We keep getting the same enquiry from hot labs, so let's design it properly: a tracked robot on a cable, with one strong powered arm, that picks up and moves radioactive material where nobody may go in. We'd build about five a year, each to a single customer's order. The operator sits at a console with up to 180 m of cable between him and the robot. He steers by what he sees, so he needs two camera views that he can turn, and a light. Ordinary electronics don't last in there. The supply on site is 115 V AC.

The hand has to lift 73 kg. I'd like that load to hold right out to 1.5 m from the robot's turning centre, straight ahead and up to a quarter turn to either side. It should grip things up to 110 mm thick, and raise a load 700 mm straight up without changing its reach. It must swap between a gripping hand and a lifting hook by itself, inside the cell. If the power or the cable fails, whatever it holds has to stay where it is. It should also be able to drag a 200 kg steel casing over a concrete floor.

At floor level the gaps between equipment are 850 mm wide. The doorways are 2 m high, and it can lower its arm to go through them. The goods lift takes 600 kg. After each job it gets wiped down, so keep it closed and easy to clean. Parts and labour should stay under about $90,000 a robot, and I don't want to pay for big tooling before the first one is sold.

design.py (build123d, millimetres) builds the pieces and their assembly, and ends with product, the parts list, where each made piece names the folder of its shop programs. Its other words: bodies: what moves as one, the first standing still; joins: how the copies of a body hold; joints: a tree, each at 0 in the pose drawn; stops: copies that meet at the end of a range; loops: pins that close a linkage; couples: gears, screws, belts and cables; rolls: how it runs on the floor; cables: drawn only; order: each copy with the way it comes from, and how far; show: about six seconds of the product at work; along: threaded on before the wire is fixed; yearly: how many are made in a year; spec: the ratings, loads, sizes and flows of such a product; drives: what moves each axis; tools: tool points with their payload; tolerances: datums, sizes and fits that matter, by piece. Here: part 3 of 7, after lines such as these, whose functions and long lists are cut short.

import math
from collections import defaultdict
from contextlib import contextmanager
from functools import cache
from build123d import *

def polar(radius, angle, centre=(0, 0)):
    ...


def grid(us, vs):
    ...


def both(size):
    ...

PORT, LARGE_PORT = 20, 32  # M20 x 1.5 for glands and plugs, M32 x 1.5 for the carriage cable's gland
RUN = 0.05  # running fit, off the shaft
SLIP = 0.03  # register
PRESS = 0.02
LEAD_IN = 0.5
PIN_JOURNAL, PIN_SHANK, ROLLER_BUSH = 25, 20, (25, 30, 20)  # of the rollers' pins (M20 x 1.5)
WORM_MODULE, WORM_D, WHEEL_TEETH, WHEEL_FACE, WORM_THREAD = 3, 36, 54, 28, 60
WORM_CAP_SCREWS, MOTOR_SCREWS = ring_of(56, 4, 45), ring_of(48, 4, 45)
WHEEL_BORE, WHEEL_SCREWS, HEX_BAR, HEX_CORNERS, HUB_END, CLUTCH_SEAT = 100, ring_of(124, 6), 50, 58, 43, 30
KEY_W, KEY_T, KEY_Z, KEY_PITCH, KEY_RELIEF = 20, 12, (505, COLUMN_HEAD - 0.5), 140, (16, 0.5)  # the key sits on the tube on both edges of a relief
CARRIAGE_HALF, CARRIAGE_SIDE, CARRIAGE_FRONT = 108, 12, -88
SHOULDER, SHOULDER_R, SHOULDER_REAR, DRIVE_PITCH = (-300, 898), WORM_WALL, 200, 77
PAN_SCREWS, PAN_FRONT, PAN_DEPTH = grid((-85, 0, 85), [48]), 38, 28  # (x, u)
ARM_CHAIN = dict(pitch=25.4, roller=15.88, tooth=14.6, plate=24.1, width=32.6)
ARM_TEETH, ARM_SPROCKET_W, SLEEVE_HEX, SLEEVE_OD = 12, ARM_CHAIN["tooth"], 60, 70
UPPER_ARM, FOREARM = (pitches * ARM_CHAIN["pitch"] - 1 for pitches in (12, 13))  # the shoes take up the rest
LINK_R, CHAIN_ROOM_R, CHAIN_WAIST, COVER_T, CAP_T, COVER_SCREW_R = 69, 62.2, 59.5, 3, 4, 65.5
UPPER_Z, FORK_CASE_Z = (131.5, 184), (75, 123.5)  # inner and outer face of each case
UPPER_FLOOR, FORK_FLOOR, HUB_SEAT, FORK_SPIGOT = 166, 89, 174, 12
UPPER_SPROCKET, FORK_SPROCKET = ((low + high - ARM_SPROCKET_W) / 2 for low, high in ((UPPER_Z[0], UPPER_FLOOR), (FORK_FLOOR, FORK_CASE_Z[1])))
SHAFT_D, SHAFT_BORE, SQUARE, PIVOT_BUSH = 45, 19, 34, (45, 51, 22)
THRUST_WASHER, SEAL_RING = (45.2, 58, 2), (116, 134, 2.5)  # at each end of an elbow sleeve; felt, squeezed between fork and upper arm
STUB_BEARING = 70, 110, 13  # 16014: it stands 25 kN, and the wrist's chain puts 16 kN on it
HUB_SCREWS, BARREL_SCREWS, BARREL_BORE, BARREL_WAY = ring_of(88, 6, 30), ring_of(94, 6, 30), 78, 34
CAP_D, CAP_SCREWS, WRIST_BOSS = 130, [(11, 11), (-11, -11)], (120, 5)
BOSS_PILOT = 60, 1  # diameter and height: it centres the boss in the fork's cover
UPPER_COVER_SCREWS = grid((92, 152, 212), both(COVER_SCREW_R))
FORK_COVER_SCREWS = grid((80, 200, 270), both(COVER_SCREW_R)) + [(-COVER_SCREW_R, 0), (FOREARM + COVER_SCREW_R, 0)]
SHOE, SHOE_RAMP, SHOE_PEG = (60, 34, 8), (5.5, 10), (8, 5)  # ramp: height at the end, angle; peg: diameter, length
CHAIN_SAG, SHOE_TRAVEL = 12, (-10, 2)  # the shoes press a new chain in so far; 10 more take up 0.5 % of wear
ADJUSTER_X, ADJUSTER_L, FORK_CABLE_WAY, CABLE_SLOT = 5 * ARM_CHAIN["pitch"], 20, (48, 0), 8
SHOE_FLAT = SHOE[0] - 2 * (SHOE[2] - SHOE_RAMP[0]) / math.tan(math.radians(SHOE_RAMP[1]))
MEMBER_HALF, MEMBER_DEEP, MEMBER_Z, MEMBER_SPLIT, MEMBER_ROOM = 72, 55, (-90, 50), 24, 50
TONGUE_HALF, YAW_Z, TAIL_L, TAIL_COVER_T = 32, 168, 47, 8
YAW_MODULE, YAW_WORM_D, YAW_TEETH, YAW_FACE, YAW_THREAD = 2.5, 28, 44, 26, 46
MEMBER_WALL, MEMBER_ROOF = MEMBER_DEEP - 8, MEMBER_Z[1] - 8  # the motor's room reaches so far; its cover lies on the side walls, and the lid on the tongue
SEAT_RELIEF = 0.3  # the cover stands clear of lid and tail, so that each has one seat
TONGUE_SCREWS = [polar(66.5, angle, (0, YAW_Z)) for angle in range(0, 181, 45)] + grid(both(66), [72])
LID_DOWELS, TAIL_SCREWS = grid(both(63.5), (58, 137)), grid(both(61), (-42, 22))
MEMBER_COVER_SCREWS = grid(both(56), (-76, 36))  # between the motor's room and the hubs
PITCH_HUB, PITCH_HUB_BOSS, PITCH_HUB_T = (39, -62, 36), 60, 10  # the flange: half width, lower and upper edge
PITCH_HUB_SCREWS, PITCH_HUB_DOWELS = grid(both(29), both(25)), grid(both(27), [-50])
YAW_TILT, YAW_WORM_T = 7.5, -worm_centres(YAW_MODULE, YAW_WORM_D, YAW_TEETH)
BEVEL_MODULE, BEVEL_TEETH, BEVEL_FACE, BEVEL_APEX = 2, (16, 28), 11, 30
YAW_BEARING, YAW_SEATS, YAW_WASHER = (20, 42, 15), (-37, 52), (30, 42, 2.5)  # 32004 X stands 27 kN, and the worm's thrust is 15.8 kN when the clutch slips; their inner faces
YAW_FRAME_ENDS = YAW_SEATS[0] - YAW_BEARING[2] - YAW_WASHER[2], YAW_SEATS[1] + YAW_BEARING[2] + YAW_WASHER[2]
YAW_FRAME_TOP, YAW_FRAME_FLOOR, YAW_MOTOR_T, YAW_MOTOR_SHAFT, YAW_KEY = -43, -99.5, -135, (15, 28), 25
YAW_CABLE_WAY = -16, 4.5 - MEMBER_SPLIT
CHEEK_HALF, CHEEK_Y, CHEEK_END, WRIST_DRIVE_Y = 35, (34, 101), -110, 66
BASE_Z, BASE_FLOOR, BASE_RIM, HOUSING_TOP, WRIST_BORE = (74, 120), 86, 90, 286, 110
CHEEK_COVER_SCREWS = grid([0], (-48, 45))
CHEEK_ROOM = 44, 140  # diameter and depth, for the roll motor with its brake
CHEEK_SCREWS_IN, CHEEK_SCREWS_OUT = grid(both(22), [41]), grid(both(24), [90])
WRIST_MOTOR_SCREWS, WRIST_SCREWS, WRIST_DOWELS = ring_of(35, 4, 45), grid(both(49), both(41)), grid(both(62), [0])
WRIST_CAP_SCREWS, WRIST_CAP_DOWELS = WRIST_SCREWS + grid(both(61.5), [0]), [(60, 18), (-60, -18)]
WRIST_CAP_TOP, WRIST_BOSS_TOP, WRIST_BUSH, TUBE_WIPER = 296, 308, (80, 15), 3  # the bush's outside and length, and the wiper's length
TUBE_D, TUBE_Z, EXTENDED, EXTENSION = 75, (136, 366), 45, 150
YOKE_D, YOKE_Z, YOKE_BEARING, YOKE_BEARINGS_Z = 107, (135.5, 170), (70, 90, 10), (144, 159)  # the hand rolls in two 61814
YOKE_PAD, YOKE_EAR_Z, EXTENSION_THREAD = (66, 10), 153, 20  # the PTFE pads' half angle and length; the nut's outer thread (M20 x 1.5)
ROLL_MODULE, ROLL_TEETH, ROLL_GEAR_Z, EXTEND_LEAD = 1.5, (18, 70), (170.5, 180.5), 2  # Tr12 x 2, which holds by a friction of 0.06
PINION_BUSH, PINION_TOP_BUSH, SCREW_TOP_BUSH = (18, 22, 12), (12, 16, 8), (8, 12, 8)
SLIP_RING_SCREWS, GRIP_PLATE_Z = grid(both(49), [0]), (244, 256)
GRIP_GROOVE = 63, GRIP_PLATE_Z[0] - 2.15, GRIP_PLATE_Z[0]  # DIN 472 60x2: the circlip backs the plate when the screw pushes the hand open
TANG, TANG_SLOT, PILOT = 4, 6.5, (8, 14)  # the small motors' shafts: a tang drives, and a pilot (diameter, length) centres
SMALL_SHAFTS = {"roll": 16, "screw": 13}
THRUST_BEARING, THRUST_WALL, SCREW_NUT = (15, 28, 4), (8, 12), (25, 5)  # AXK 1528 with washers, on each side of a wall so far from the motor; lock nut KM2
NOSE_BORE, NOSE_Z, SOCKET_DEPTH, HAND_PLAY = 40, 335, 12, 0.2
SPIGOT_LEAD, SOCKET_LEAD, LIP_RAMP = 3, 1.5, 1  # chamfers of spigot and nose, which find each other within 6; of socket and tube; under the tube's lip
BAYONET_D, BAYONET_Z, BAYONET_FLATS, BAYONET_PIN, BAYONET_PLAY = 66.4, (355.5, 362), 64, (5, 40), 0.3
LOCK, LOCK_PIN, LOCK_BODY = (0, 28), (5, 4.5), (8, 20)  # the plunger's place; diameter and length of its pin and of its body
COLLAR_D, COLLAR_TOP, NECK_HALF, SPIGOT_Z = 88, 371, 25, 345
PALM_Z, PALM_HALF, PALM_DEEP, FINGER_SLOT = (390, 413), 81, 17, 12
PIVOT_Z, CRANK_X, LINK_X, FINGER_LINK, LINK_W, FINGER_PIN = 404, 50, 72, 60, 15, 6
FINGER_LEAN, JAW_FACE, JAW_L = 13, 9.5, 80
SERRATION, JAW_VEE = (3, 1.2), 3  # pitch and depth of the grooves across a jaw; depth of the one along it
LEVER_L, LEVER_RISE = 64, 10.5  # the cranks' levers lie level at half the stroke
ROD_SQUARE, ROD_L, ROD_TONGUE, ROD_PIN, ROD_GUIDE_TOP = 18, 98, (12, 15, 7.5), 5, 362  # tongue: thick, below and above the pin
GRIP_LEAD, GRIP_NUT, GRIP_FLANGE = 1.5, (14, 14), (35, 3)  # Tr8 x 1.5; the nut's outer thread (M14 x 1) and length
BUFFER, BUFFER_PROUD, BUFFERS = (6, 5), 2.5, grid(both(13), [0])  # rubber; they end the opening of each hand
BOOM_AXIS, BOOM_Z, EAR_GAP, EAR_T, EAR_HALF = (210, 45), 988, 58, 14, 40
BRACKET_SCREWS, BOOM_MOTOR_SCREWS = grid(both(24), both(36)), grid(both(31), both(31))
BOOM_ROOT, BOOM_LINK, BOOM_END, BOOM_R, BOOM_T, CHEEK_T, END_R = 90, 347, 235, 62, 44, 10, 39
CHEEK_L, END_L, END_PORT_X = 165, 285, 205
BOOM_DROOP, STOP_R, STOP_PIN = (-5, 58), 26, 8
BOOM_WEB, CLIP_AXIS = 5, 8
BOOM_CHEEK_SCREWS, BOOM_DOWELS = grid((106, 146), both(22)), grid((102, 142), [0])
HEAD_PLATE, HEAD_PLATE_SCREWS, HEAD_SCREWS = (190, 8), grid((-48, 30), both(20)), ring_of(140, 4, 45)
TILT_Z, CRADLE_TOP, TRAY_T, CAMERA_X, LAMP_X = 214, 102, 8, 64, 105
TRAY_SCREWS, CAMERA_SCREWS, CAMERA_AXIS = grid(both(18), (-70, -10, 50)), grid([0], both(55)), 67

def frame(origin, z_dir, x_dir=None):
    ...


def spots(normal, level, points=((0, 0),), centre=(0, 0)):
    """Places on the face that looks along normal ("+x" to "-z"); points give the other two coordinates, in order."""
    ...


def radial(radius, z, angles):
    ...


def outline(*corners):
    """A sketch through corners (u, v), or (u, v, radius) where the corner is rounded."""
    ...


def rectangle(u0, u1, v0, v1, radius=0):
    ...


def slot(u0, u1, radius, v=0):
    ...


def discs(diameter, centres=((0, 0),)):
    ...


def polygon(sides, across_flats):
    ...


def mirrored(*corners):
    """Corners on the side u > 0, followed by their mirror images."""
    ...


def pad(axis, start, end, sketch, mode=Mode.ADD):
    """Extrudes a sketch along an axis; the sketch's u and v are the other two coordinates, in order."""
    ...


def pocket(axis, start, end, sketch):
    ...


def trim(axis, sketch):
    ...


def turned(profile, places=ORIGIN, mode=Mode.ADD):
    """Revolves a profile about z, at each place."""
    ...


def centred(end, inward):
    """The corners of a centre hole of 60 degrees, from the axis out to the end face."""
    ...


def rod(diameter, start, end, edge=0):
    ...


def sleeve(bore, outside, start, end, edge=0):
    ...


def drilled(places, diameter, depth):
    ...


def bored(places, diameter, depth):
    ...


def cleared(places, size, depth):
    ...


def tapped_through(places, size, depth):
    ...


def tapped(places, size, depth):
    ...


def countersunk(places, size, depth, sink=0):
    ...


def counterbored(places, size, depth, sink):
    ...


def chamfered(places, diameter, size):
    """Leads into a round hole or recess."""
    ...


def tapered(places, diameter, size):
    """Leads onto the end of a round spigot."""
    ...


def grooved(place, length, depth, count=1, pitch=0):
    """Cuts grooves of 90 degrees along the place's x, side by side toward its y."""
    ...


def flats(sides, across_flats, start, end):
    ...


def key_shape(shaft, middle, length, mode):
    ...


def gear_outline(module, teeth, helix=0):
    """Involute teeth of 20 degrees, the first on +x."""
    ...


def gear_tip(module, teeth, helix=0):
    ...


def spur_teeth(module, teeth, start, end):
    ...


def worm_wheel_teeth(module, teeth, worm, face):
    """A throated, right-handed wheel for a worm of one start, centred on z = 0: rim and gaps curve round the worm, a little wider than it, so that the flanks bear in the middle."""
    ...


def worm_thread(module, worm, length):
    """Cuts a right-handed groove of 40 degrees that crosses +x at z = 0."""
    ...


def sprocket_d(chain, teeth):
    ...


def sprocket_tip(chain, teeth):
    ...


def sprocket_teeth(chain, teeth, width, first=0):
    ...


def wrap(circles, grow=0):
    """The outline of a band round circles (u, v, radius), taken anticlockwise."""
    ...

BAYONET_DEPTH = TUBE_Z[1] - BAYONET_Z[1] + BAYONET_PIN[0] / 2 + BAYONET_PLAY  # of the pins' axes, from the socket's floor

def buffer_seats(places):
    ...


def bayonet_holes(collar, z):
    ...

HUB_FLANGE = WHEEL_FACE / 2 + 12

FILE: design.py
@cache
def make_shoulder_pan():
    half = CARRIAGE_HALF + CARRIAGE_SIDE
    with BuildPart() as pan:
        pad("z", -PAN_DEPTH, 0, rectangle(-half, half, PAN_FRONT, SHOULDER_REAR - 0.5, 8))
        pocket("z", 4 - PAN_DEPTH, 0, rectangle(3.5 - half, half - 3.5, PAN_FRONT + 19, SHOULDER_REAR - 3.5, 11))
        countersunk(spots("-z", -PAN_DEPTH, PAN_SCREWS), 5, PAN_DEPTH)
    return pan.part


# ---------------------------------------------------------------- upper arm and forearm

FAR_END = Rot(180, 0, 0)
SHAFT_END, PIVOT_HEX = UPPER_Z[1] - 0.2, DRIVE_PITCH - HUB_FLANGE - 0.5
PIVOT_SHAFT = [(SHAFT_BORE, -SHAFT_END, LEAD_IN), (SHAFT_D - RUN, -SHAFT_END, 1), (SHAFT_D - RUN, -PIVOT_HEX), (HEX_CORNERS, -PIVOT_HEX), (HEX_CORNERS, PIVOT_HEX), (SHAFT_D - RUN, PIVOT_HEX),
               (SHAFT_D - RUN, SHAFT_END, 1), (SHAFT_BORE, SHAFT_END, LEAD_IN)]


@cache
def make_pivot_shaft():
    with BuildPart() as shaft:
        turned(PIVOT_SHAFT)
        trim("z", polygon(6, HEX_BAR))
        for sign, end in ((1, Location()), (-1, FAR_END)):
            flats(4, SQUARE, sign * UPPER_FLOOR, sign * SHAFT_END)
            pocket("z", sign * (SHAFT_END - CABLE_SLOT), sign * SHAFT_END, rectangle(*both(30), *both(5)))
            tapped([end * place for place in spots("+z", SHAFT_END, CAP_SCREWS)], 5, 13.5)
        drilled(spots("+y", HEX_BAR / 2, [(0, -30)]), 14, HEX_BAR / 2)
    return shaft.part


SLEEVE_START, SLEEVE_END = DRIVE_PITCH - HUB_FLANGE, UPPER_FLOOR - THRUST_WASHER[2] - 0.2
RING_FACE = DRIVE_PITCH - WHEEL_FACE / 2
SHOULDER_SLEEVE = [(PIVOT_BUSH[1], SLEEVE_START, LEAD_IN), (140, SLEEVE_START, LEAD_IN), (140, RING_FACE, LEAD_IN), (WHEEL_BORE - 2 * RUN, RING_FACE),
                   (WHEEL_BORE - 2 * RUN, RING_FACE + WHEEL_FACE, LEAD_IN), (79, RING_FACE + WHEEL_FACE), (79, 100), (SLEEVE_OD, 100), (SLEEVE_OD, UPPER_SPROCKET, LEAD_IN),
                   (68, UPPER_SPROCKET), (68, SLEEVE_END, 1), (PIVOT_BUSH[1], SLEEVE_END, LEAD_IN), (PIVOT_BUSH[1], SLEEVE_END - PIVOT_BUSH[2]), (47, SLEEVE_END - PIVOT_BUSH[2]),
                   (47, SLEEVE_START + PIVOT_BUSH[2]), (PIVOT_BUSH[1], SLEEVE_START + PIVOT_BUSH[2])]
ELBOW_START, ELBOW_COLLAR = FORK_FLOOR + THRUST_WASHER[2], FORK_SPROCKET + ARM_SPROCKET_W
ELBOW_SLEEVE = [(PIVOT_BUSH[1], ELBOW_START, LEAD_IN), (68, ELBOW_START, 1), (68, ELBOW_COLLAR), (SLEEVE_OD, ELBOW_COLLAR), *SHOULDER_SLEEVE[8:14],
                (47, ELBOW_START + PIVOT_BUSH[2]), (PIVOT_BUSH[1], ELBOW_START + PIVOT_BUSH[2])]


@cache
def make_shoulder_sleeve():
    with BuildPart() as hub:
        turned(SHOULDER_SLEEVE)
        flats(6, SLEEVE_HEX + 2 * PRESS, UPPER_SPROCKET, SLEEVE_END)
        tapped_through(spots("-z", SLEEVE_START, WHEEL_SCREWS), 8, 12)
    return hub.part


@cache
def make_elbow_sleeve():
    with BuildPart() as hub:
        turned(ELBOW_SLEEVE)
        flats(6, SLEEVE_HEX + 2 * PRESS, UPPER_SPROCKET, SLEEVE_END)
        flats(6, SLEEVE_HEX + 2 * PRESS, ELBOW_START, ELBOW_COLLAR)
    return hub.part


SHOE_FACE = (sprocket_d(ARM_CHAIN, ARM_TEETH) + ARM_CHAIN["plate"]) / 2 - CHAIN_SAG
SHOE_BACK, PEG_Y = SHOE_FACE + SHOE[2], SHOE_FACE + SHOE[2] / 2


@cache
def make_arm_sprocket():  # a tooth stands over each corner of the bore
    with BuildPart() as sprocket:
        pad("z", 0, ARM_SPROCKET_W, discs(sprocket_tip(ARM_CHAIN, ARM_TEETH)))
        sprocket_teeth(ARM_CHAIN, ARM_TEETH, ARM_SPROCKET_W, 180 / ARM_TEETH)
        pocket("z", 0, ARM_SPROCKET_W, polygon(6, SLEEVE_HEX))
    return sprocket.part


def adjusters(sprocket, out=LINK_R):
    z = sprocket + ARM_SPROCKET_W / 2
    return spots("+y", out, [(ADJUSTER_X, z)]) + spots("-y", -out, [(ADJUSTER_X, z)])


@cache
def make_chain_shoe():  # rides on the chain's plates; its peg runs in a slot of the case's floor, and the cover keeps it there
    length, width, thick = SHOE
    with BuildPart() as shoe:
        pad("y", *both(width / 2), mirrored((length / 2, 0), (length / 2, SHOE_RAMP[0]), (SHOE_FLAT / 2, thick)))
        pad("y", width / 2, width / 2 + SHOE_PEG[1], discs(SHOE_PEG[0] - 0.2, [(0, thick / 2)]))
    return shoe.part


def chain_room(length, floor, rim, sprocket):
    """The room for a chain, from the floor to the rim, with the slots and screws of its two shoes."""
    half = [(0, CHAIN_ROOM_R), (50, CHAIN_WAIST), (length - 50, CHAIN_WAIST), (length, CHAIN_ROOM_R)]
    pocket("z", floor, rim, discs(2 * CHAIN_ROOM_R, grid((0, length), [0])) + outline(*[(u, -v) for u, v in half], *half[::-1]))
    for side in (1, -1):
        ends, radius = sorted(side * (PEG_Y + travel) for travel in SHOE_TRAVEL), SHOE_PEG[0] / 2 + 0.2
        pocket("z", floor, floor + math.copysign(SHOE_PEG[1] + 0.5, floor - rim), Pos(ADJUSTER_X, 0) * Rot(0, 0, 90) * slot(*ends, radius))
    tapped_through(adjusters(sprocket), 8, LINK_R - CHAIN_WAIST)


ARM_ENDS = Location(), Pos(UPPER_ARM, 0, 0) * Rot(0, 0, 180)
ARM_HUB = [(SQUARE - 1, UPPER_FLOOR), (60 - 2 * RUN, UPPER_FLOOR, LEAD_IN), (60 - 2 * RUN, HUB_SEAT), (112, HUB_SEAT, LEAD_IN), (112, UPPER_Z[1], LEAD_IN), (SQUARE - 1, UPPER_Z[1])]

@cache
def make_upper_arm_case():
    with BuildPart() as case:
        pad("z", *UPPER_Z, slot(0, UPPER_ARM, LINK_R))
        chain_room(UPPER_ARM, UPPER_FLOOR, UPPER_Z[0], UPPER_SPROCKET)
        pocket("z", UPPER_FLOOR, UPPER_Z[1] - 5, slot(95, UPPER_ARM - 95, 35))
        for end, x in zip(ARM_ENDS, (55, UPPER_ARM - 55)):
            drilled([end * place for place in spots("+z", UPPER_Z[1])], 113, UPPER_Z[1] - HUB_SEAT)
            drilled([end * place for place in spots("+z", HUB_SEAT)], 60, HUB_SEAT - UPPER_FLOOR)
            countersunk([end * place for place in spots("-z", UPPER_FLOOR, HUB_SCREWS)], 8, HUB_SEAT - UPPER_FLOOR)
            pocket("z", UPPER_FLOOR, UPPER_Z[1], rectangle(x - 9, x + 9, -7, 7, 5))  # cable way
        tapped(spots("-z", UPPER_Z[0], UPPER_COVER_SCREWS), 3, 8)
    return case.part


@cache
def make_upper_arm_cover():
    with BuildPart() as cover:
        pad("z", UPPER_Z[0] - COVER_T, UPPER_Z[0], slot(0, UPPER_ARM, LINK_R))
        drilled(spots("+z", UPPER_Z[0], grid((0, UPPER_ARM), [0])), SLEEVE_OD + 1, COVER_T)
        countersunk(spots("-z", UPPER_Z[0] - COVER_T, UPPER_COVER_SCREWS), 3, COVER_T)
    return cover.part


@cache
def make_arm_hub():
    with BuildPart() as hub:
        turned(ARM_HUB)
        pocket("z", UPPER_FLOOR, UPPER_Z[1], polygon(4, SQUARE + RUN))
        pocket("z", UPPER_Z[1] - CABLE_SLOT, UPPER_Z[1], rectangle(0, 60, *both(7)))
        tapped_through(spots("+z", UPPER_Z[1], HUB_SCREWS), 8, 10)
    return hub.part


PIVOT_CAP = [(0, 0), (CAP_D, 0), (CAP_D, CAP_T, 1.5), (0, CAP_T)]


@cache
def make_pivot_cap():
    with BuildPart() as cap:
        turned(PIVOT_CAP)
        countersunk(spots("+z", CAP_T, CAP_SCREWS), 5, CAP_T)
    return cap.part


STUB_SHOULDER = FORK_FLOOR - 2
BARREL = sleeve(BARREL_BORE, 2 * LINK_R, *both(FORK_CASE_Z[0]), LEAD_IN)


@cache
def make_elbow_barrel():
    with BuildPart() as barrel:
        turned(BARREL)
        tapped(spots("+z", FORK_CASE_Z[0], BARREL_SCREWS) + spots("-z", -FORK_CASE_Z[0], BARREL_SCREWS), 8, 19)
        pocket("z", FORK_CASE_Z[0] - BARREL_WAY, FORK_CASE_Z[0], slot(30, FORK_CABLE_WAY[0] + 1, 7.5))  # cable way
    return barrel.part


@cache
def make_fork_case():
    inner, outer = FORK_CASE_Z
    with BuildPart() as case:
        pad("z", inner, outer, slot(0, FOREARM, LINK_R))
        pad("z", inner - FORK_SPIGOT, inner, discs(BARREL_BORE - RUN))
        chain_room(FOREARM, FORK_FLOOR, outer, FORK_SPROCKET)
        pocket("z", inner + 5, FORK_FLOOR, slot(97, FOREARM - 100, 35))
        bored(spots("-z", inner - FORK_SPIGOT), PIVOT_BUSH[1], 30)
        bored(spots("-z", inner, [(FOREARM, 0)]), STUB_BEARING[1] - PRESS, STUB_SHOULDER - inner)
        drilled(spots("+z", FORK_FLOOR, [(FOREARM, 0)]), 100, FORK_FLOOR - STUB_SHOULDER)
        countersunk(spots("+z", FORK_FLOOR, BARREL_SCREWS), 8, FORK_FLOOR - inner)
        drilled(spots("+z", FORK_FLOOR, [FORK_CABLE_WAY]), 14, FORK_FLOOR - inner)
        tapped(spots("+z", outer, FORK_COVER_SCREWS), 3, 8)
    return case.part


@cache
def make_fork_cover():
    face = FORK_CASE_Z[1] + COVER_T
    with BuildPart() as cover:
        pad("z", FORK_CASE_Z[1], face, slot(0, FOREARM, LINK_R))
        drilled(spots("+z", face), SLEEVE_OD + 1, COVER_T)
        drilled(spots("+z", face, [(FOREARM, 0)]), BOSS_PILOT[0], COVER_T)
        countersunk(spots("+z", face, FORK_COVER_SCREWS), 3, COVER_T)
    return cover.part


FORK_BOSS = [(0, -BOSS_PILOT[1]), (BOSS_PILOT[0] - 0.4, -BOSS_PILOT[1], 0.3), (BOSS_PILOT[0] - 0.4, 0), (WRIST_BOSS[0], 0), (*WRIST_BOSS, 1.5), (0, WRIST_BOSS[1])]


@cache
def make_fork_boss():
    with BuildPart() as boss:
        turned(FORK_BOSS)
    return boss.part


DRIVE_PLATE = [(SLEEVE_HEX - 1, FORK_FLOOR), (112, FORK_FLOOR, LEAD_IN), (112, FORK_FLOOR + 14, LEAD_IN), (SLEEVE_HEX - 1, FORK_FLOOR + 14)]


@cache
def make_elbow_drive_plate():
    with BuildPart() as plate:
        turned(DRIVE_PLATE)
        pocket("z", FORK_FLOOR, FORK_FLOOR + 14, polygon(6, SLEEVE_HEX))
        pocket("z", FORK_FLOOR, FORK_FLOOR + 14, slot(FORK_CABLE_WAY[0], 70, 8))
        cleared(spots("+z", FORK_FLOOR + 14, BARREL_SCREWS), 8, 14)
    return plate.part


STUB_END, STUB_TOP = MEMBER_ROOM + 0.2, FORK_CASE_Z[1] - 1
WRIST_STUB = [(SHAFT_BORE, STUB_END, LEAD_IN), (47, STUB_END, 1), (47, MEMBER_HALF + 0.3), (STUB_BEARING[0], MEMBER_HALF + 0.3, LEAD_IN), (STUB_BEARING[0], STUB_SHOULDER), (80, STUB_SHOULDER),
              (80, FORK_FLOOR + 0.5, LEAD_IN), (SLEEVE_OD, FORK_FLOOR + 0.5), (SLEEVE_OD, FORK_SPROCKET), (68, FORK_SPROCKET), (68, STUB_TOP, 1), (SHAFT_BORE, STUB_TOP, LEAD_IN)]
STUB_WASHER = sleeve(SHAFT_BORE, 54, 0, 4, LEAD_IN)


@cache
def make_wrist_stub():
    with BuildPart() as stub:
        turned(WRIST_STUB)
        flats(4, SQUARE, STUB_END, MEMBER_HALF + 0.3)
        flats(6, SLEEVE_HEX + 2 * PRESS, FORK_SPROCKET, STUB_TOP)
        pocket("z", STUB_TOP - CABLE_SLOT, STUB_TOP, rectangle(*both(5), *both(40)))
        tapped(spots("-z", STUB_END, CAP_SCREWS), 5, 14)
    return stub.part


@cache
def make_stub_washer():
    with BuildPart() as washer:
        turned(STUB_WASHER)
        countersunk(spots("-z", 0, CAP_SCREWS), 5, 4)
    return washer.part


# ---------------------------------------------------------------- pitch member and side pivot


def tongue_outline():
    return mirrored((MEMBER_HALF, MEMBER_Z[0]), (MEMBER_HALF, YAW_Z + MEMBER_HALF, MEMBER_HALF))


def member_room(top=MEMBER_ROOF):
    return rectangle(*both(MEMBER_ROOM), MEMBER_Z[0] - 20, top, 11)


def leaned(*corners):
    """A sketch in the member, through corners in s and t."""
    return outline(*[(*polar(t, 90 + YAW_TILT, polar(s, 180 + YAW_TILT, (0, YAW_Z))), *radius) for s, t, *radius in corners])


def bevel_relief():
    return leaned(*[(s, YAW_WORM_T + t, 4.2) for s, t in ((40, -19), (54, -19), (54, 19), (40, 19))])


def frame_ends(grow=0):
    """The corners by which the gear frame lies in the member: on the gear's side upward, on the other downward."""
    (left, right), top, radius = YAW_FRAME_ENDS, YAW_FRAME_TOP + grow, 5.5 + grow
    return ([(right + grow, -108 - grow, radius), (right + grow, top, radius)],
            [(left - grow, top, radius), (left - grow, -93 - grow, radius), (-38 - grow, -112 - grow, radius)])


def pitch_hub_flange(grow=0):
    half, low, high = PITCH_HUB
    return rectangle(*both(half + grow), low - grow, high + grow, 11 + grow)


@cache
def make_pitch_member():
    gear_side, far_side = frame_ends(RUN)
    with BuildPart() as member:
        pad("y", -TONGUE_HALF, MEMBER_SPLIT, tongue_outline())
        pad("y", -MEMBER_DEEP, -TONGUE_HALF, rectangle(*both(MEMBER_HALF), *MEMBER_Z))
        pad("y", MEMBER_SPLIT, MEMBER_WALL, rectangle(*both(MEMBER_HALF), MEMBER_Z[0], MEMBER_ROOF) - member_room(YAW_Z))
        pocket("y", -MEMBER_WALL, MEMBER_SPLIT, member_room())
        pocket("y", -MEMBER_SPLIT, MEMBER_SPLIT, discs(124, [(0, YAW_Z)]) + leaned((60, -140), (60, gear_side[0][1]), *gear_side, (55, gear_side[1][1]), (46, -33),
                                                                                 (-40, far_side[0][1]), *far_side, (-25, far_side[2][1]), (-25, -140)))
        pocket("y", -MEMBER_SPLIT - 5.5, -MEMBER_SPLIT, bevel_relief())
        bored(spots("-y", -TONGUE_HALF, [(0, YAW_Z)]), PIVOT_BUSH[1], 8)
        for normal, sign in (("+x", 1), ("-x", -1)):  # seats of the hubs
            floor = sign * (MEMBER_HALF - PITCH_HUB_T)
            pocket("x", floor, sign * MEMBER_HALF, pitch_hub_flange(0.2))
            bored(spots(normal, floor), PITCH_HUB_BOSS, abs(floor) - MEMBER_ROOM)
            tapped_through(spots(normal, floor, PITCH_HUB_SCREWS), 8, abs(floor) - MEMBER_ROOM)
            drilled(spots(normal, floor, PITCH_HUB_DOWELS), 10 - PRESS, abs(floor) - MEMBER_ROOM)
        tapped(spots("+y", MEMBER_SPLIT, TONGUE_SCREWS), 4, 10)
        tapped(spots("+y", MEMBER_WALL, MEMBER_COVER_SCREWS), 4, 10)
        drilled(spots("+y", MEMBER_SPLIT, LID_DOWELS), 8 - PRESS, 10.5)
        tapped(spots("-z", MEMBER_Z[0], TAIL_SCREWS), 6, 18)
    return member.part


@cache
def make_pitch_hub():
    floor = MEMBER_HALF - PITCH_HUB_T
    with BuildPart() as hub:
        pad("x", floor, MEMBER_HALF, pitch_hub_flange())
        pad("x", MEMBER_ROOM, floor, discs(PITCH_HUB_BOSS - SLIP))
        pocket("x", MEMBER_ROOM, MEMBER_HALF, polygon(4, SQUARE + RUN))
        countersunk(spots("+x", MEMBER_HALF, PITCH_HUB_SCREWS), 8, PITCH_HUB_T)
        drilled(spots("+x", MEMBER_HALF, PITCH_HUB_DOWELS), 10 - PRESS, PITCH_HUB_T)
    return hub.part


@cache
def make_pitch_member_lid():
    step = MEMBER_ROOF + 0.2
    with BuildPart() as lid:
        pad("y", MEMBER_SPLIT, TONGUE_HALF, tongue_outline() & rectangle(*both(MEMBER_HALF), step, 2 * YAW_Z))
        pad("y", TONGUE_HALF, MEMBER_WALL - SEAT_RELIEF, rectangle(*both(MEMBER_HALF), step, MEMBER_Z[1]))
        pocket("y", MEMBER_SPLIT, MEMBER_SPLIT + 5.5, bevel_relief())
        bored(spots("+y", TONGUE_HALF, [(0, YAW_Z)]), PIVOT_BUSH[1], 8)
        countersunk(spots("+y", TONGUE_HALF, TONGUE_SCREWS), 4, TONGUE_HALF - MEMBER_SPLIT)
        drilled(spots("-y", MEMBER_SPLIT, LID_DOWELS), 8 + SLIP, TONGUE_HALF - MEMBER_SPLIT)
    return lid.part


@cache
def make_pitch_member_cover():
    with BuildPart() as cover:
        pad("y", MEMBER_WALL, MEMBER_DEEP, rectangle(*both(MEMBER_HALF), MEMBER_Z[0] + SEAT_RELIEF, MEMBER_Z[1]))
        countersunk(spots("+y", MEMBER_DEEP, MEMBER_COVER_SCREWS), 4, MEMBER_DEEP - MEMBER_WALL)
    return cover.part


@cache
def make_pitch_member_tail():
    with BuildPart() as tail:
        pad("z", -TAIL_L, 0, rectangle(*both(MEMBER_HALF), *both(MEMBER_DEEP), 3))
        pocket("z", -TAIL_L, 0, rectangle(*both(47), *both(42), 11))
        cleared(spots("-z", -TAIL_L, TAIL_SCREWS), 6, TAIL_L)
    return tail.part


@cache
def make_tail_cover():
    with BuildPart() as cover:
        pad("z", -TAIL_COVER_T, 0, rectangle(*both(MEMBER_HALF - 1), *both(MEMBER_DEEP - 1), 3))
        pad("z", -TAIL_COVER_T - 9, -TAIL_COVER_T, rectangle(*both(53), *both(48), 6))
        pocket("z", -TAIL_COVER_T - 3, 0, rectangle(*both(47), *both(42), 11))
        countersunk(spots("-z", -TAIL_COVER_T, TAIL_SCREWS), 6, TAIL_COVER_T)
    return cover.part


YAW_END, YAW_HUB, YAW_SCREW_Z = CHEEK_Y[0] + 10, (74, MEMBER_SPLIT - 1), 18
YAW_SHAFT = [(15, -YAW_END, LEAD_IN), (SHAFT_D - RUN, -YAW_END, 1), (SHAFT_D - RUN, 0.5 - MEMBER_SPLIT), (HEX_CORNERS, 0.5 - MEMBER_SPLIT), (HEX_CORNERS, MEMBER_SPLIT - 0.5),
             (SHAFT_D - RUN, MEMBER_SPLIT - 0.5), (SHAFT_D - RUN, YAW_END, 1), (15, YAW_END, LEAD_IN)]


@cache
def make_yaw_shaft():
    with BuildPart() as shaft:
        turned(YAW_SHAFT)
        trim("z", polygon(6, HEX_BAR))
        for sign in (1, -1):
            flats(4, SQUARE, sign * CHEEK_Y[0], sign * YAW_END)
        drilled(spots("-y", -HEX_BAR / 2, [(0, -16.5)]), 11, HEX_BAR / 2)
    return shaft.part


YAW_WORM_ENDS, YAW_COLLAR = (YAW_SEATS[0] - YAW_BEARING[2], YAW_SEATS[1] + YAW_BEARING[2]), (27, YAW_SEATS[0] + 4)
YAW_KEY_S = (YAW_THREAD / 2 + YAW_SEATS[1]) / 2
YAW_JOURNAL = YAW_BEARING[0] + PRESS  # m6
YAW_WORM = [(0, YAW_WORM_ENDS[0]), (YAW_JOURNAL, YAW_WORM_ENDS[0], LEAD_IN), (YAW_JOURNAL, YAW_SEATS[0]), (YAW_COLLAR[0], YAW_SEATS[0]), YAW_COLLAR, (21, YAW_COLLAR[1]), (21, -YAW_THREAD / 2),
            (YAW_WORM_D + 2 * YAW_MODULE, -YAW_THREAD / 2), (YAW_WORM_D + 2 * YAW_MODULE, YAW_THREAD / 2), (YAW_JOURNAL, YAW_THREAD / 2), (YAW_JOURNAL, YAW_WORM_ENDS[1], LEAD_IN),
            *centred(YAW_WORM_ENDS[1], -1)[::-1]]


@cache
def make_yaw_worm():
    with BuildPart() as worm:
        turned(YAW_WORM)
        worm_thread(YAW_MODULE, YAW_WORM_D, YAW_THREAD)
        key_shape(YAW_BEARING[0], YAW_KEY_S, YAW_KEY, Mode.SUBTRACT)
    return worm.part


YAW_PINION_BACK, YAW_FRAME_FLANGE = YAW_FRAME_FLOOR - 1, 8


@cache
def make_yaw_gear_frame():  # it fills its pocket, so the worm's thrust goes through a washer straight into the member's wall
    gear_side, far_side = frame_ends()
    inner, motor, bush = (YAW_SEATS[0], YAW_SEATS[1] + 1), [BEVEL_APEX + s for s in both(MEMBER_SPLIT)], ROLLER_BUSH
    with BuildPart() as gear_frame:
        pad("y", *both(MEMBER_SPLIT), outline((motor[0], far_side[2][1], 5.5), (motor[0], YAW_MOTOR_T), (motor[1], YAW_MOTOR_T), (motor[1], gear_side[0][1], 5.5), *gear_side,
                                              (inner[1], YAW_FRAME_TOP), (inner[1], YAW_FRAME_FLOOR, 5.5), (inner[0], YAW_FRAME_FLOOR, 5.5), (inner[0], YAW_FRAME_TOP - 3.5),
                                              (inner[0] - 4.5, YAW_FRAME_TOP), *far_side))
        pocket("z", far_side[2][1], YAW_FRAME_FLOOR, Pos(*YAW_CABLE_WAY) * rectangle(*both(6), -10, 4.5))
        for normal, end, face in zip(("-x", "+x"), YAW_FRAME_ENDS, inner):
            bored(spots(normal, end, [(0, YAW_WORM_T)]), YAW_BEARING[1] - PRESS, abs(end - face))
        bored(spots("+z", YAW_FRAME_FLOOR, [(BEVEL_APEX, 0)]), bush[1], YAW_FRAME_FLOOR - YAW_PINION_BACK + bush[2])
        drilled(spots("-z", YAW_MOTOR_T, [(BEVEL_APEX, 0)]), bush[0] + 1, YAW_PINION_BACK - bush[2] - YAW_MOTOR_T)
        drilled(spots("+z", YAW_FRAME_FLOOR + 5.5, MOTOR_SCREWS, (BEVEL_APEX, 0)), 10, YAW_FRAME_FLOOR + 5.5 - YAW_MOTOR_T - YAW_FRAME_FLANGE)
        cleared(spots("-z", YAW_MOTOR_T, MOTOR_SCREWS, (BEVEL_APEX, 0)), 5, YAW_FRAME_FLANGE + 1)
    return gear_frame.part


# ---------------------------------------------------------------- wrist

WRIST_DRIVES = grid([0], both(WRIST_DRIVE_Y))
HALF_TURN = Rot(0, 0, 180)


def on_both_cheeks(points):
    return points + [(-x, -y) for x, y in points]


def four_fold(*corners):
    """Corners in the first quadrant, anticlockwise, mirrored into the others."""
    right = [(c[0], -c[1], *c[2:]) for c in reversed(corners)] + list(corners)
    return mirrored(*right)


def wrist_outline():
    return four_fold((68, 32, 6), (46, 58, 6), (25, 66, 11), (25, 80, 6), (13, 91, 6))


@cache
def make_wrist_cheek():
    inner, outer = CHEEK_Y
    with BuildPart() as cheek:
        pad("z", CHEEK_END, BASE_Z[0], mirrored((CHEEK_HALF, inner), (CHEEK_HALF, outer - 7), (CHEEK_HALF - 7, outer)))
        drilled(spots("+z", BASE_Z[0], [(0, WRIST_DRIVE_Y)]), *CHEEK_ROOM)  # motor's room and cable way
        drilled(spots("+z", BASE_Z[0], [(0, inner + 9)]), 13, 50)
        drilled(spots("+y", outer), 50, outer - YAW_END - 0.5)
        pocket("y", inner, YAW_END + 1, polygon(4, SQUARE + RUN))
        pocket("y", inner + 8, outer, rectangle(*both(24), CHEEK_END + 7, BASE_Z[0] - CHEEK_ROOM[1] - 4, 11))
        tapped(spots("+z", BASE_Z[0], CHEEK_SCREWS_IN + CHEEK_SCREWS_OUT), 6, 16)
        tapped(spots("+y", outer, CHEEK_COVER_SCREWS), 4, 8)
    return cheek.part


@cache
def make_cheek_cover():
    with BuildPart() as cover:
        pad("y", 0, 3, rectangle(*both(CHEEK_HALF - 7), CHEEK_END, BASE_RIM, 2))
        cleared(spots("+y", 3, CHEEK_COVER_SCREWS), 4, 3)
    return cover.part


@cache
def make_wrist_base():
    (low, high), lug = BASE_Z, [(CHEEK_HALF, CHEEK_Y[1] - 7), (CHEEK_HALF - 7, CHEEK_Y[1])]
    with BuildPart() as base:
        pad("z", low, BASE_RIM, four_fold((72, 44, 6), (56, 62, 6), (CHEEK_HALF, 66, 11), *lug))
        pad("z", BASE_RIM, high, four_fold((68, 32, 6), (46, 58, 6), (CHEEK_HALF, 66, 11), *lug))
        pocket("z", BASE_FLOOR, high, discs(WRIST_BORE) + discs(48, WRIST_DRIVES))
        pocket("z", BASE_FLOOR - 6, BASE_FLOOR, discs(70) + slot(0, 0, 5.5, 36) + rectangle(*both(5.5), 20, 36))  # the coiled cable's room
        bored(spots("+z", BASE_FLOOR, WRIST_DRIVES[:1]), PINION_BUSH[1], BASE_FLOOR - low)
        pocket("z", low, low + THRUST_WALL[0], discs(THRUST_BEARING[1] + 0.5, WRIST_DRIVES[1:]))
        drilled(spots("+z", BASE_FLOOR, WRIST_DRIVES[1:]), THRUST_BEARING[0] + 0.5, THRUST_WALL[1] - THRUST_WALL[0])
        for drive in WRIST_DRIVES:
            countersunk(spots("+z", BASE_FLOOR, WRIST_MOTOR_SCREWS, drive), 4, BASE_FLOOR - low)
        countersunk(spots("+z", BASE_FLOOR, on_both_cheeks(CHEEK_SCREWS_IN)), 6, BASE_FLOOR - low)
        cleared(spots("+z", high, on_both_cheeks(CHEEK_SCREWS_OUT) + WRIST_SCREWS), 6, high - low)
        drilled(spots("+z", BASE_FLOOR, [(0, 41)]), 9, BASE_FLOOR - low)
        drilled(spots("+z", high, WRIST_DOWELS), 6 - PRESS, 8)
    return base.part


@cache
def make_wrist_housing():
    with BuildPart() as housing:
        pad("z", BASE_Z[1], HOUSING_TOP, wrist_outline())
        pocket("z", BASE_Z[1], HOUSING_TOP, discs(WRIST_BORE) + discs(36, WRIST_DRIVES))
        tapped(spots("-z", BASE_Z[1], WRIST_SCREWS), 6, 16)
        drilled(spots("-z", BASE_Z[1], WRIST_DOWELS), 6 + SLIP, 10)
        tapped(spots("+z", HOUSING_TOP, WRIST_CAP_SCREWS), 5, 14)
        drilled(spots("+z", HOUSING_TOP, WRIST_CAP_DOWELS), 6 - PRESS, 8)
    return housing.part


@cache
def make_wrist_cap():
    with BuildPart() as cap:
        pad("z", HOUSING_TOP, WRIST_CAP_TOP, wrist_outline())
        pad("z", WRIST_CAP_TOP, WRIST_BOSS_TOP, discs(92))
        pocket("z", HOUSING_TOP, WRIST_BOSS_TOP, discs(TUBE_D + 1))
        bored(spots("+z", WRIST_BOSS_TOP), WRIST_BUSH[0], WRIST_BUSH[1] + TUBE_WIPER)
        for drive, (_, outside, length) in zip(WRIST_DRIVES, (PINION_TOP_BUSH, SCREW_TOP_BUSH)):
            bored(spots("-z", HOUSING_TOP, [drive]), outside, length)
        cleared(spots("+z", WRIST_CAP_TOP, WRIST_CAP_SCREWS), 5, WRIST_CAP_TOP - HOUSING_TOP)
        drilled(spots("+z", WRIST_CAP_TOP, WRIST_CAP_DOWELS), 6 + SLIP, WRIST_CAP_TOP - HOUSING_TOP)
    return cap.part


CLIP_Z, GEAR_BOSS = YOKE_BEARINGS_Z[0] - 2.65, YOKE_BEARINGS_Z[1] + YOKE_BEARING[2]
WRIST_TUBE = [(60, TUBE_Z[0], LEAD_IN), (YOKE_BEARING[0], TUBE_Z[0], LEAD_IN), (YOKE_BEARING[0], CLIP_Z), (67, CLIP_Z), (67, YOKE_BEARINGS_Z[0]), (YOKE_BEARING[0], YOKE_BEARINGS_Z[0]),
              (YOKE_BEARING[0], GEAR_BOSS + 0.1), (72.07, GEAR_BOSS + 0.1, 0.3), (72.07, ROLL_GEAR_Z[1]), (TUBE_D, ROLL_GEAR_Z[1]),
              (TUBE_D, BAYONET_Z[0]), (BAYONET_D, BAYONET_Z[0]), (BAYONET_D, BAYONET_Z[1]), (TUBE_D, BAYONET_Z[1], LIP_RAMP), (TUBE_D, TUBE_Z[1], SOCKET_LEAD),
              (NOSE_BORE, TUBE_Z[1], SPIGOT_LEAD), (NOSE_BORE, NOSE_Z), (50, NOSE_Z), (50, GRIP_PLATE_Z[1]), (58, GRIP_PLATE_Z[1]), (58, GRIP_PLATE_Z[0], LEAD_IN),
              (GRIP_GROOVE[0], GRIP_GROOVE[2]), (GRIP_GROOVE[0], GRIP_GROOVE[1]), (60, GRIP_GROOVE[1])]


@cache
def make_wrist_tube():
    with BuildPart() as tube:
        turned(WRIST_TUBE)
        pocket("z", BAYONET_Z[1], TUBE_Z[1], discs(2 * TUBE_D) - rectangle(*both(BAYONET_FLATS / 2), *both(TUBE_D)))
        drilled(spots("+z", TUBE_Z[1], [LOCK]), LOCK_BODY[0] - PRESS, LOCK_BODY[1])
    return tube.part


@cache
def make_extension_yoke():
    with BuildPart() as yoke:
        pad("z", *YOKE_Z, discs(YOKE_D) + discs(30, WRIST_DRIVES[1:]))
        fillet([edge for edge in yoke.edges().filter_by(Axis.Z) if 5 < abs(edge.center().X) < 15], 3.2)
        pocket("z", *YOKE_Z, discs(34, WRIST_DRIVES[:1]))
        pocket("z", YOKE_Z[0], YOKE_EAR_Z, discs(34, WRIST_DRIVES[1:]))
        pocket("z", *YOKE_Z, discs(84))
        bored(spots("-z", YOKE_Z[0]), YOKE_BEARING[1], YOKE_BEARINGS_Z[0] + YOKE_BEARING[2] - YOKE_Z[0])
        bored(spots("+z", YOKE_Z[1]), YOKE_BEARING[1], YOKE_Z[1] - YOKE_BEARINGS_Z[1])
        tapped_through(spots("+z", YOKE_Z[1], WRIST_DRIVES[1:]), EXTENSION_THREAD, YOKE_Z[1] - YOKE_EAR_Z)
        tapped(spots("-z", YOKE_Z[0], SLIP_RING_SCREWS), 3, 8)
    return yoke.part


ROLL_TIP = gear_tip(ROLL_MODULE, ROLL_TEETH[1])
ROLL_GEAR = [(72, GEAR_BOSS), (76, GEAR_BOSS), (76, ROLL_GEAR_Z[0]), (ROLL_TIP, ROLL_GEAR_Z[0]), (ROLL_TIP, ROLL_GEAR_Z[1]), (72, ROLL_GEAR_Z[1], LEAD_IN)]
PINION_Z, DRIVE_SHOULDER, DRIVE_END = (ROLL_GEAR_Z[0] - EXTENDED - 1.5, HOUSING_TOP - 0.8), HOUSING_TOP - 0.3, HOUSING_TOP + 7.5
ROLL_PINION = [(0, BASE_Z[0] + 1), (PINION_BUSH[0] - RUN, BASE_Z[0] + 1, LEAD_IN), (PINION_BUSH[0] - RUN, BASE_FLOOR + 0.1), (21, BASE_FLOOR + 0.1), (21, PINION_Z[0]),
               (gear_tip(ROLL_MODULE, ROLL_TEETH[0]), PINION_Z[0]), (gear_tip(ROLL_MODULE, ROLL_TEETH[0]), PINION_Z[1]), (15, PINION_Z[1]), (15, DRIVE_SHOULDER),
               (PINION_TOP_BUSH[0] - RUN, DRIVE_SHOULDER), (PINION_TOP_BUSH[0] - RUN, DRIVE_END, LEAD_IN), (0, DRIVE_END)]


def tang(kind, grow=0):
    return slot(*both((SMALL_SHAFTS[kind] - TANG) / 2 - 0.5), TANG / 2 + grow)


def tang_slot(kind, start):
    pocket("z", start, start + TANG_SLOT, tang(kind, RUN))
    drilled(spots("-z", start), PILOT[0] - PRESS, PILOT[1] + 0.5)


@cache
def make_roll_gear():
    with BuildPart() as gear:
        pad("z", *ROLL_GEAR_Z, gear_outline(ROLL_MODULE, ROLL_TEETH[1]))
        turned(rod(ROLL_GEAR[1][0], GEAR_BOSS, ROLL_GEAR_Z[0]))
        bored(spots("+z", ROLL_GEAR_Z[1]), ROLL_GEAR[0][0], ROLL_GEAR_Z[1] - GEAR_BOSS)
    return gear.part


@cache
def make_roll_pinion():
    with BuildPart() as pinion:
        turned(ROLL_PINION)
        spur_teeth(ROLL_MODULE, ROLL_TEETH[0], *PINION_Z)
        tang_slot("roll", BASE_Z[0] + 1)
    return pinion.part


# ---------------------------------------------------------------- hand

GRIP_PLATE = [(THRUST_BEARING[1] + 0.5, GRIP_PLATE_Z[0]), (58.04, GRIP_PLATE_Z[0]), (58.04, GRIP_PLATE_Z[1], LEAD_IN), (THRUST_BEARING[0] + 0.5, GRIP_PLATE_Z[1]),
              (THRUST_BEARING[0] + 0.5, GRIP_PLATE_Z[0] + THRUST_WALL[0]), (THRUST_BEARING[1] + 0.5, GRIP_PLATE_Z[0] + THRUST_WALL[0])]


@cache
def make_grip_motor_plate():
    with BuildPart() as plate:
        turned(GRIP_PLATE)
        countersunk(spots("+z", GRIP_PLATE_Z[1], WRIST_MOTOR_SCREWS), 4, THRUST_WALL[1])
    return plate.part


@cache
def make_grip_rod():  # its square runs in the palm, which takes the fingers' side force and the screw's torque
    thick, below, above = ROD_TONGUE
    with BuildPart() as pull:
        pad("z", -ROD_L, -below, polygon(4, ROD_SQUARE - 2 * RUN))
        pad("z", -below, above, rectangle(*both((ROD_SQUARE - 2 * RUN) / 2), *both(thick / 2)))
        drilled(spots("-z", -ROD_L), 8.5, 76)
        tapped(spots("-z", -ROD_L), GRIP_NUT[0], GRIP_NUT[1] + 1.5)
        drilled(spots("+y", thick / 2), ROD_PIN - PRESS, thick)
    return pull.part


PALM_PIVOTS = grid((-LINK_X, -CRANK_X, CRANK_X, LINK_X), [PIVOT_Z])


@cache
def make_palm():
    with BuildPart() as palm:
        pad("z", TUBE_Z[1] - SOCKET_DEPTH, COLLAR_TOP, discs(COLLAR_D))
        pocket("z", TUBE_Z[1] - SOCKET_DEPTH, TUBE_Z[1], discs(TUBE_D + HAND_PLAY))
        chamfered(spots("-z", TUBE_Z[1] - SOCKET_DEPTH), TUBE_D + HAND_PLAY, SOCKET_LEAD)
        pad("z", SPIGOT_Z, TUBE_Z[1], discs(NOSE_BORE - HAND_PLAY))
        tapered(spots("-z", SPIGOT_Z), NOSE_BORE - HAND_PLAY, SPIGOT_LEAD)
        buffer_seats(spots("-z", SPIGOT_Z, BUFFERS))
        pad("z", COLLAR_TOP, PALM_Z[0], rectangle(*both(NECK_HALF), *both(PALM_DEEP)))
        pad("z", *PALM_Z, rectangle(*both(PALM_HALF), *both(PALM_DEEP)))
        pocket("z", PALM_Z[0] + 4, PALM_Z[1], rectangle(*both(PALM_HALF), *both(FINGER_SLOT)))
        pocket("z", COLLAR_TOP, PALM_Z[1], rectangle(*both(52), *both(FINGER_SLOT), 5.2))
        for half, floor in ((23, COLLAR_TOP - 3), (17, ROD_GUIDE_TOP)):  # room for the levers
            pocket("z", floor, COLLAR_TOP, rectangle(*both(half), *both(FINGER_SLOT), 5.2))
        pocket("z", SPIGOT_Z, ROD_GUIDE_TOP, polygon(4, ROD_SQUARE))
        drilled(spots("+y", PALM_DEEP, PALM_PIVOTS), FINGER_PIN - PRESS, 2 * PALM_DEEP)
        drilled(spots("+z", COLLAR_TOP, [LOCK]), LOCK_PIN[0] + 0.1, COLLAR_TOP - TUBE_Z[1])
        chamfered(spots("+z", COLLAR_TOP, [LOCK]), LOCK_PIN[0] + 0.1, SOCKET_LEAD)
        bayonet_holes(COLLAR_D, TUBE_Z[1] - BAYONET_DEPTH)
    return palm.part


def finger_link():
    pad("y", *both(FINGER_SLOT - 0.2), rectangle(*both(LINK_W / 2), -LINK_W / 2, FINGER_LINK + LINK_W / 2, LINK_W / 2))


@cache
def make_finger_link():
    with BuildPart() as link:
        finger_link()
        drilled(spots("+y", FINGER_SLOT, grid([0], (0, FINGER_LINK))), FINGER_PIN + SLIP, 2 * FINGER_SLOT)
    return link.part


@cache
def make_finger_crank():
    lever = ROD_TONGUE[0] / 2 + 0.2, FINGER_SLOT - 0.2
    with BuildPart() as crank:
        finger_link()
        pad("y", *lever, wrap([(*polar(LEVER_L, 180 - LEVER_RISE), 6.5), (0, 0, 6.5), (0, 10, 6.5)]))
        pocket("y", *lever, Rot(0, 0, -LEVER_RISE) * slot(0.5 - LEVER_L, 1 - CRANK_X, ROD_PIN / 2 + RUN))
        drilled(spots("+y", FINGER_SLOT, grid([0], (0, FINGER_LINK))), FINGER_PIN + SLIP, 2 * FINGER_SLOT)
    return crank.part


JAW_PIVOTS = grid((0, LINK_X - CRANK_X), [0])


@cache
def make_jaw():
    back = LINK_X - CRANK_X + LINK_W / 2 + 1
    with BuildPart() as jaw:
        pad("y", *both(PALM_DEEP), outline((-JAW_FACE, -8), (back, -8, 6), (back, 10, 10), (-1, JAW_L, 2), (-JAW_FACE, JAW_L)))
        trim("x", mirrored((PALM_DEEP, -10), (PALM_DEEP, 16), (6, JAW_L + 2)))
        pocket("x", -JAW_FACE, back, rectangle(*both(FINGER_SLOT), -10, LINK_W / 2 + 1.5))
        drilled(spots("+y", PALM_DEEP, JAW_PIVOTS), FINGER_PIN - PRESS, 2 * PALM_DEEP)
        grooved(frame((-JAW_FACE, 0, JAW_L - 2), (-1, 0, 0), (0, 1, 0)), 2 * PALM_DEEP + 6, SERRATION[1], 22, SERRATION[0])
        grooved(frame((-JAW_FACE, 0, JAW_L / 2 + 4), (-1, 0, 0), (0, 0, 1)), JAW_L, JAW_VEE)
    return jaw.part

# ---------------------------------------------------------------- camera booms

BRACKET_BACK = CARRIAGE_HALF + CARRIAGE_SIDE - BOOM_AXIS[0]
BOOM_HALF = BOOM_T / 2 + CHEEK_T
ROOT_STOP = polar(STOP_R, -sum(BOOM_DROOP), (BOOM_ROOT, 0))


@cache
def make_boom_bracket():
    high = EAR_GAP + EAR_T
    with BuildPart() as bracket:
        pad("z", -high, high, outline((BRACKET_BACK, -EAR_HALF), (EAR_HALF, -EAR_HALF, 6), (EAR_HALF, EAR_HALF, 6), (BRACKET_BACK, EAR_HALF)))
        pocket("z", -high, -EAR_GAP, rectangle(0, 50, *both(50)) - rectangle(*both(EAR_HALF), *both(EAR_HALF), 18))  # room for the link
        pocket("y", *both(EAR_HALF), rectangle(BRACKET_BACK + 14, 60, *both(EAR_GAP), 11))
        bored(spots("+z", high) + spots("-z", -high), 24, EAR_T)
        tapped_through(spots("+z", high, BOOM_MOTOR_SCREWS), 5, EAR_T)
        cleared(spots("-x", BRACKET_BACK, BRACKET_SCREWS), 8, 14)
    return bracket.part


@cache
def make_boom_root():
    high, end = EAR_GAP - 1.6, BOOM_ROOT + END_R
    with BuildPart() as root:
        pad("z", -high, high, outline((-BOOM_HALF, -BOOM_HALF, BOOM_HALF), (end, -BOOM_HALF), (end, BOOM_HALF), (-BOOM_HALF, BOOM_HALF, BOOM_HALF)))
        trim("y", outline((-40, -high), (24, -high), (48, -END_R, 20), (end, -END_R, END_R), (end, END_R, END_R), (48, END_R, 20), (24, high), (-40, high)))
        pocket("z", -high, high, rectangle(19, end + 20, *both(BOOM_T / 2), 8))
        drilled(spots("+z", high), 20.03, 2 * high)
        drilled(spots("+y", BOOM_HALF, [(0, 0), ROOT_STOP]), 8 - PRESS, 2 * BOOM_HALF)
        cleared(spots("+y", BOOM_HALF, [(BOOM_ROOT, 0)]), 12, 2 * BOOM_HALF)
    return root.part


@cache
def make_boom_link():
    with BuildPart() as link:
        pad("z", *both(BOOM_T / 2), slot(0, BOOM_LINK, BOOM_R))
        pocket("z", BOOM_WEB - BOOM_T / 2, BOOM_T / 2, rectangle(44, BOOM_LINK - 44, *both(BOOM_R - 6), 20))
        for x, sign in ((0, 1), (BOOM_LINK, -1)):  # slots for the stop pins
            arc = [(x + sign * u, v) for u, v in (polar(STOP_R, angle) for angle in (BOOM_DROOP[0], sum(BOOM_DROOP) / 2, BOOM_DROOP[1]))]
            with BuildSketch(Plane.XY.offset(-BOOM_T / 2)):
                SlotArc(Edge.make_three_point_arc(*arc), STOP_PIN + 0.1)
            extrude(amount=BOOM_T, mode=Mode.SUBTRACT)
        drilled(spots("+z", BOOM_T / 2, grid((0, BOOM_LINK), [0])), 12.2, BOOM_T)
    return link.part


@cache
def make_boom_cheek():
    with BuildPart() as cheek:
        pad("z", 0, CHEEK_T, outline((-END_R, -END_R, END_R), (CHEEK_L - 0.3, -END_R), (CHEEK_L - 0.3, END_R), (-END_R, END_R, END_R)))
        drilled(spots("+z", CHEEK_T), 12.2, CHEEK_T)
        drilled(spots("-z", 0, [(-STOP_R, 0)]), STOP_PIN + 0.1, 5.7)
        countersunk(spots("+z", CHEEK_T, BOOM_CHEEK_SCREWS), 6, CHEEK_T)
        drilled(spots("+z", CHEEK_T, BOOM_DOWELS), 6.2, CHEEK_T)
    return cheek.part


def boom_ports():
    return spots("-y", -BOOM_HALF, [(END_PORT_X, -6)]) + spots("+x", END_L, [(0, -6)])


@cache
def make_boom_end():
    with BuildPart() as end:
        pad("y", *both(BOOM_T / 2), rectangle(BOOM_R + 8, CHEEK_L, *both(END_R)))
        pad("y", *both(BOOM_HALF), rectangle(CHEEK_L, END_L, *both(END_R)))
        pocket("z", -END_R, END_R - 22, rectangle(CHEEK_L + 10, END_L - 12, *both(BOOM_HALF - 12), 11))
        drilled(spots("+z", END_R, [(BOOM_END, 0)]), 22, 22)
        for normal, sign in (("+y", 1), ("-y", -1)):
            tapped(spots(normal, sign * BOOM_T / 2, BOOM_CHEEK_SCREWS), 6, 12)
        drilled(spots("+y", BOOM_T / 2, BOOM_DOWELS), 6 - PRESS, BOOM_T)
        tapped(spots("+z", END_R, HEAD_PLATE_SCREWS, (BOOM_END, 0)), 6, 14)
        tapped_through(boom_ports(), PORT, 13)
    return end.part


@cache
def make_head_plate():
    with BuildPart() as plate:
        pad("z", 0, HEAD_PLATE[1], discs(HEAD_PLATE[0]))
        drilled(spots("+z", HEAD_PLATE[1]), 22, HEAD_PLATE[1])
        countersunk(spots("+z", HEAD_PLATE[1], HEAD_PLATE_SCREWS), 6, HEAD_PLATE[1])
        cleared(spots("+z", HEAD_PLATE[1], HEAD_SCREWS), 6, HEAD_PLATE[1])
    return plate.part


@cache
def make_camera_tray():
    with BuildPart() as tray:
        pad("z", 0, TRAY_T, rectangle(*both(LAMP_X + 26), -90, 70, 10))
        countersunk(spots("+z", TRAY_T, TRAY_SCREWS), 6, TRAY_T)
        for x in (*both(CAMERA_X), LAMP_X):
            countersunk(spots("-z", 0, CAMERA_SCREWS, (x, 0)), 6, TRAY_T)
    return tray.part


# ---------------------------------------------------------------- bought parts

CAP_HEAD = {3: (5.5, 2.5), 4: (7, 3), 5: (8.5, 4), 6: (10, 5), 8: (13, 6), 10: (16, 8), 12: (18, 10)}  # head, key
SMALL_KEY = {3: 2, 4: 2.5, 5: 3, 6: 4, 8: 5, 10: 6}
NUTS = {6: (11, 5), 8: (13, 10), 12: (18, 10.8), 16: (24, 14.8), 20: (30, 18)}  # across flats, height; M6 and M8 are weld nuts
WELD_FLANGE = (22.5, 1.5)  # DIN 977 M8
GLAND_NUTS = {PORT: (24, 4), LARGE_PORT: (36, 6)}


@cache
def revolved(*profile):
    with BuildPart() as part:
        turned(list(profile))
    return part.part


@cache
def make_screw(standard, size, length):
    tip = min(0.6, 0.12 * size)
    head, top, key = {
        "ISO4762": ([(size, 0), (CAP_HEAD[size][0], 0), (CAP_HEAD[size][0], size, size / 10)], size, CAP_HEAD[size][1]),
        "ISO10642": ([(size, -0.62 * size), (2.24 * size, 0)], 0, SMALL_KEY.get(size)),
        "ISO7380": ([(size, 0), (1.9 * size, 0), (1.9 * size, 0.08 * size), (1.6 * size, 0.3 * size), (0.8 * size, 0.55 * size)], 0.55 * size, SMALL_KEY.get(size)),
        "ISO4026": ([(size, 0)], 0, size / 2)}[standard]
    with BuildPart() as screw:
        turned([(0, -length), (size, -length, tip), *head, (0, top)])
        pocket("z", top - 0.52 * size, top, polygon(6, key))
    return screw.part


@cache
def make_nut(size, gland=False):
    flat, high = (GLAND_NUTS if gland else NUTS)[size]
    with BuildPart() as nut:
        turned([(size, 0), (flat * 1.15, 0, flat / 14), (flat * 1.15, high, flat / 14), (size, high)])
        trim("z", polygon(6, flat))
    return nut.part


@cache
def make_flanged_weld_nut():
    with BuildPart() as nut:
        add(make_nut(8))
        turned(sleeve(8, WELD_FLANGE[0], 0, WELD_FLANGE[1]))
    return nut.part


def make_dowel(size, length):
    return revolved(*rod(size, 0, length, size / 10))


def make_ring(bore, outside, start, end):
    return revolved(*sleeve(bore, outside, start, end))


def make_bearing(size, ring):
    bore, outside, width = size
    middle = bore + 0.32 * (outside - bore)
    return make_ring(bore, middle, 0, width) if ring == "inner" else make_ring(middle + 0.1, outside, 0, width)


def make_flanged_bush(bore, outside, length, flange):
    return revolved((bore, -length), (outside, -length), (outside, 0), (flange, 0), (flange, 1.5), (bore, 1.5))


@cache
def make_key(shaft, length):
    with BuildPart() as key:
        key_shape(shaft, 0, length, Mode.ADD)
    return key.part


@cache
def make_column_ring(bore, outside, start, end):
    """Open where the column's key passes."""
    with BuildPart() as ring:
        turned(sleeve(bore, outside, start, end))
        pocket("z", start, end, rectangle(*both(KEY_W / 2 + 0.5), 0, outside))
    return ring.part


@cache
def make_circlip(inside, outside, thickness):
    with BuildPart() as clip:
        turned(sleeve(inside, outside, -thickness, 0))
        pocket("z", -thickness, 0, rectangle(0, outside, -4, 4))
    return clip.part


@cache
def make_worm_wheel():
    with BuildPart() as wheel:
        worm_wheel_teeth(WORM_MODULE, WHEEL_TEETH, WORM_D, WHEEL_FACE)
        bored(spots("+z", WHEEL_FACE / 2), WHEEL_BORE, WHEEL_FACE)
        counterbored(spots("-z", -WHEEL_FACE / 2, WHEEL_SCREWS), 8, WHEEL_FACE, 9)
    return wheel.part


@cache
def make_yaw_wheel():
    with BuildPart() as wheel:
        worm_wheel_teeth(YAW_MODULE, YAW_TEETH, YAW_WORM_D, YAW_FACE)
        turned(rod(YAW_HUB[0], YAW_FACE / 2, YAW_HUB[1]))
        pocket("z", -YAW_FACE, MEMBER_SPLIT, polygon(6, HEX_BAR + 2 * RUN))
        tapped_through(radial(YAW_HUB[0] / 2, YAW_SCREW_Z, [90]), 6, 13)
    return wheel.part
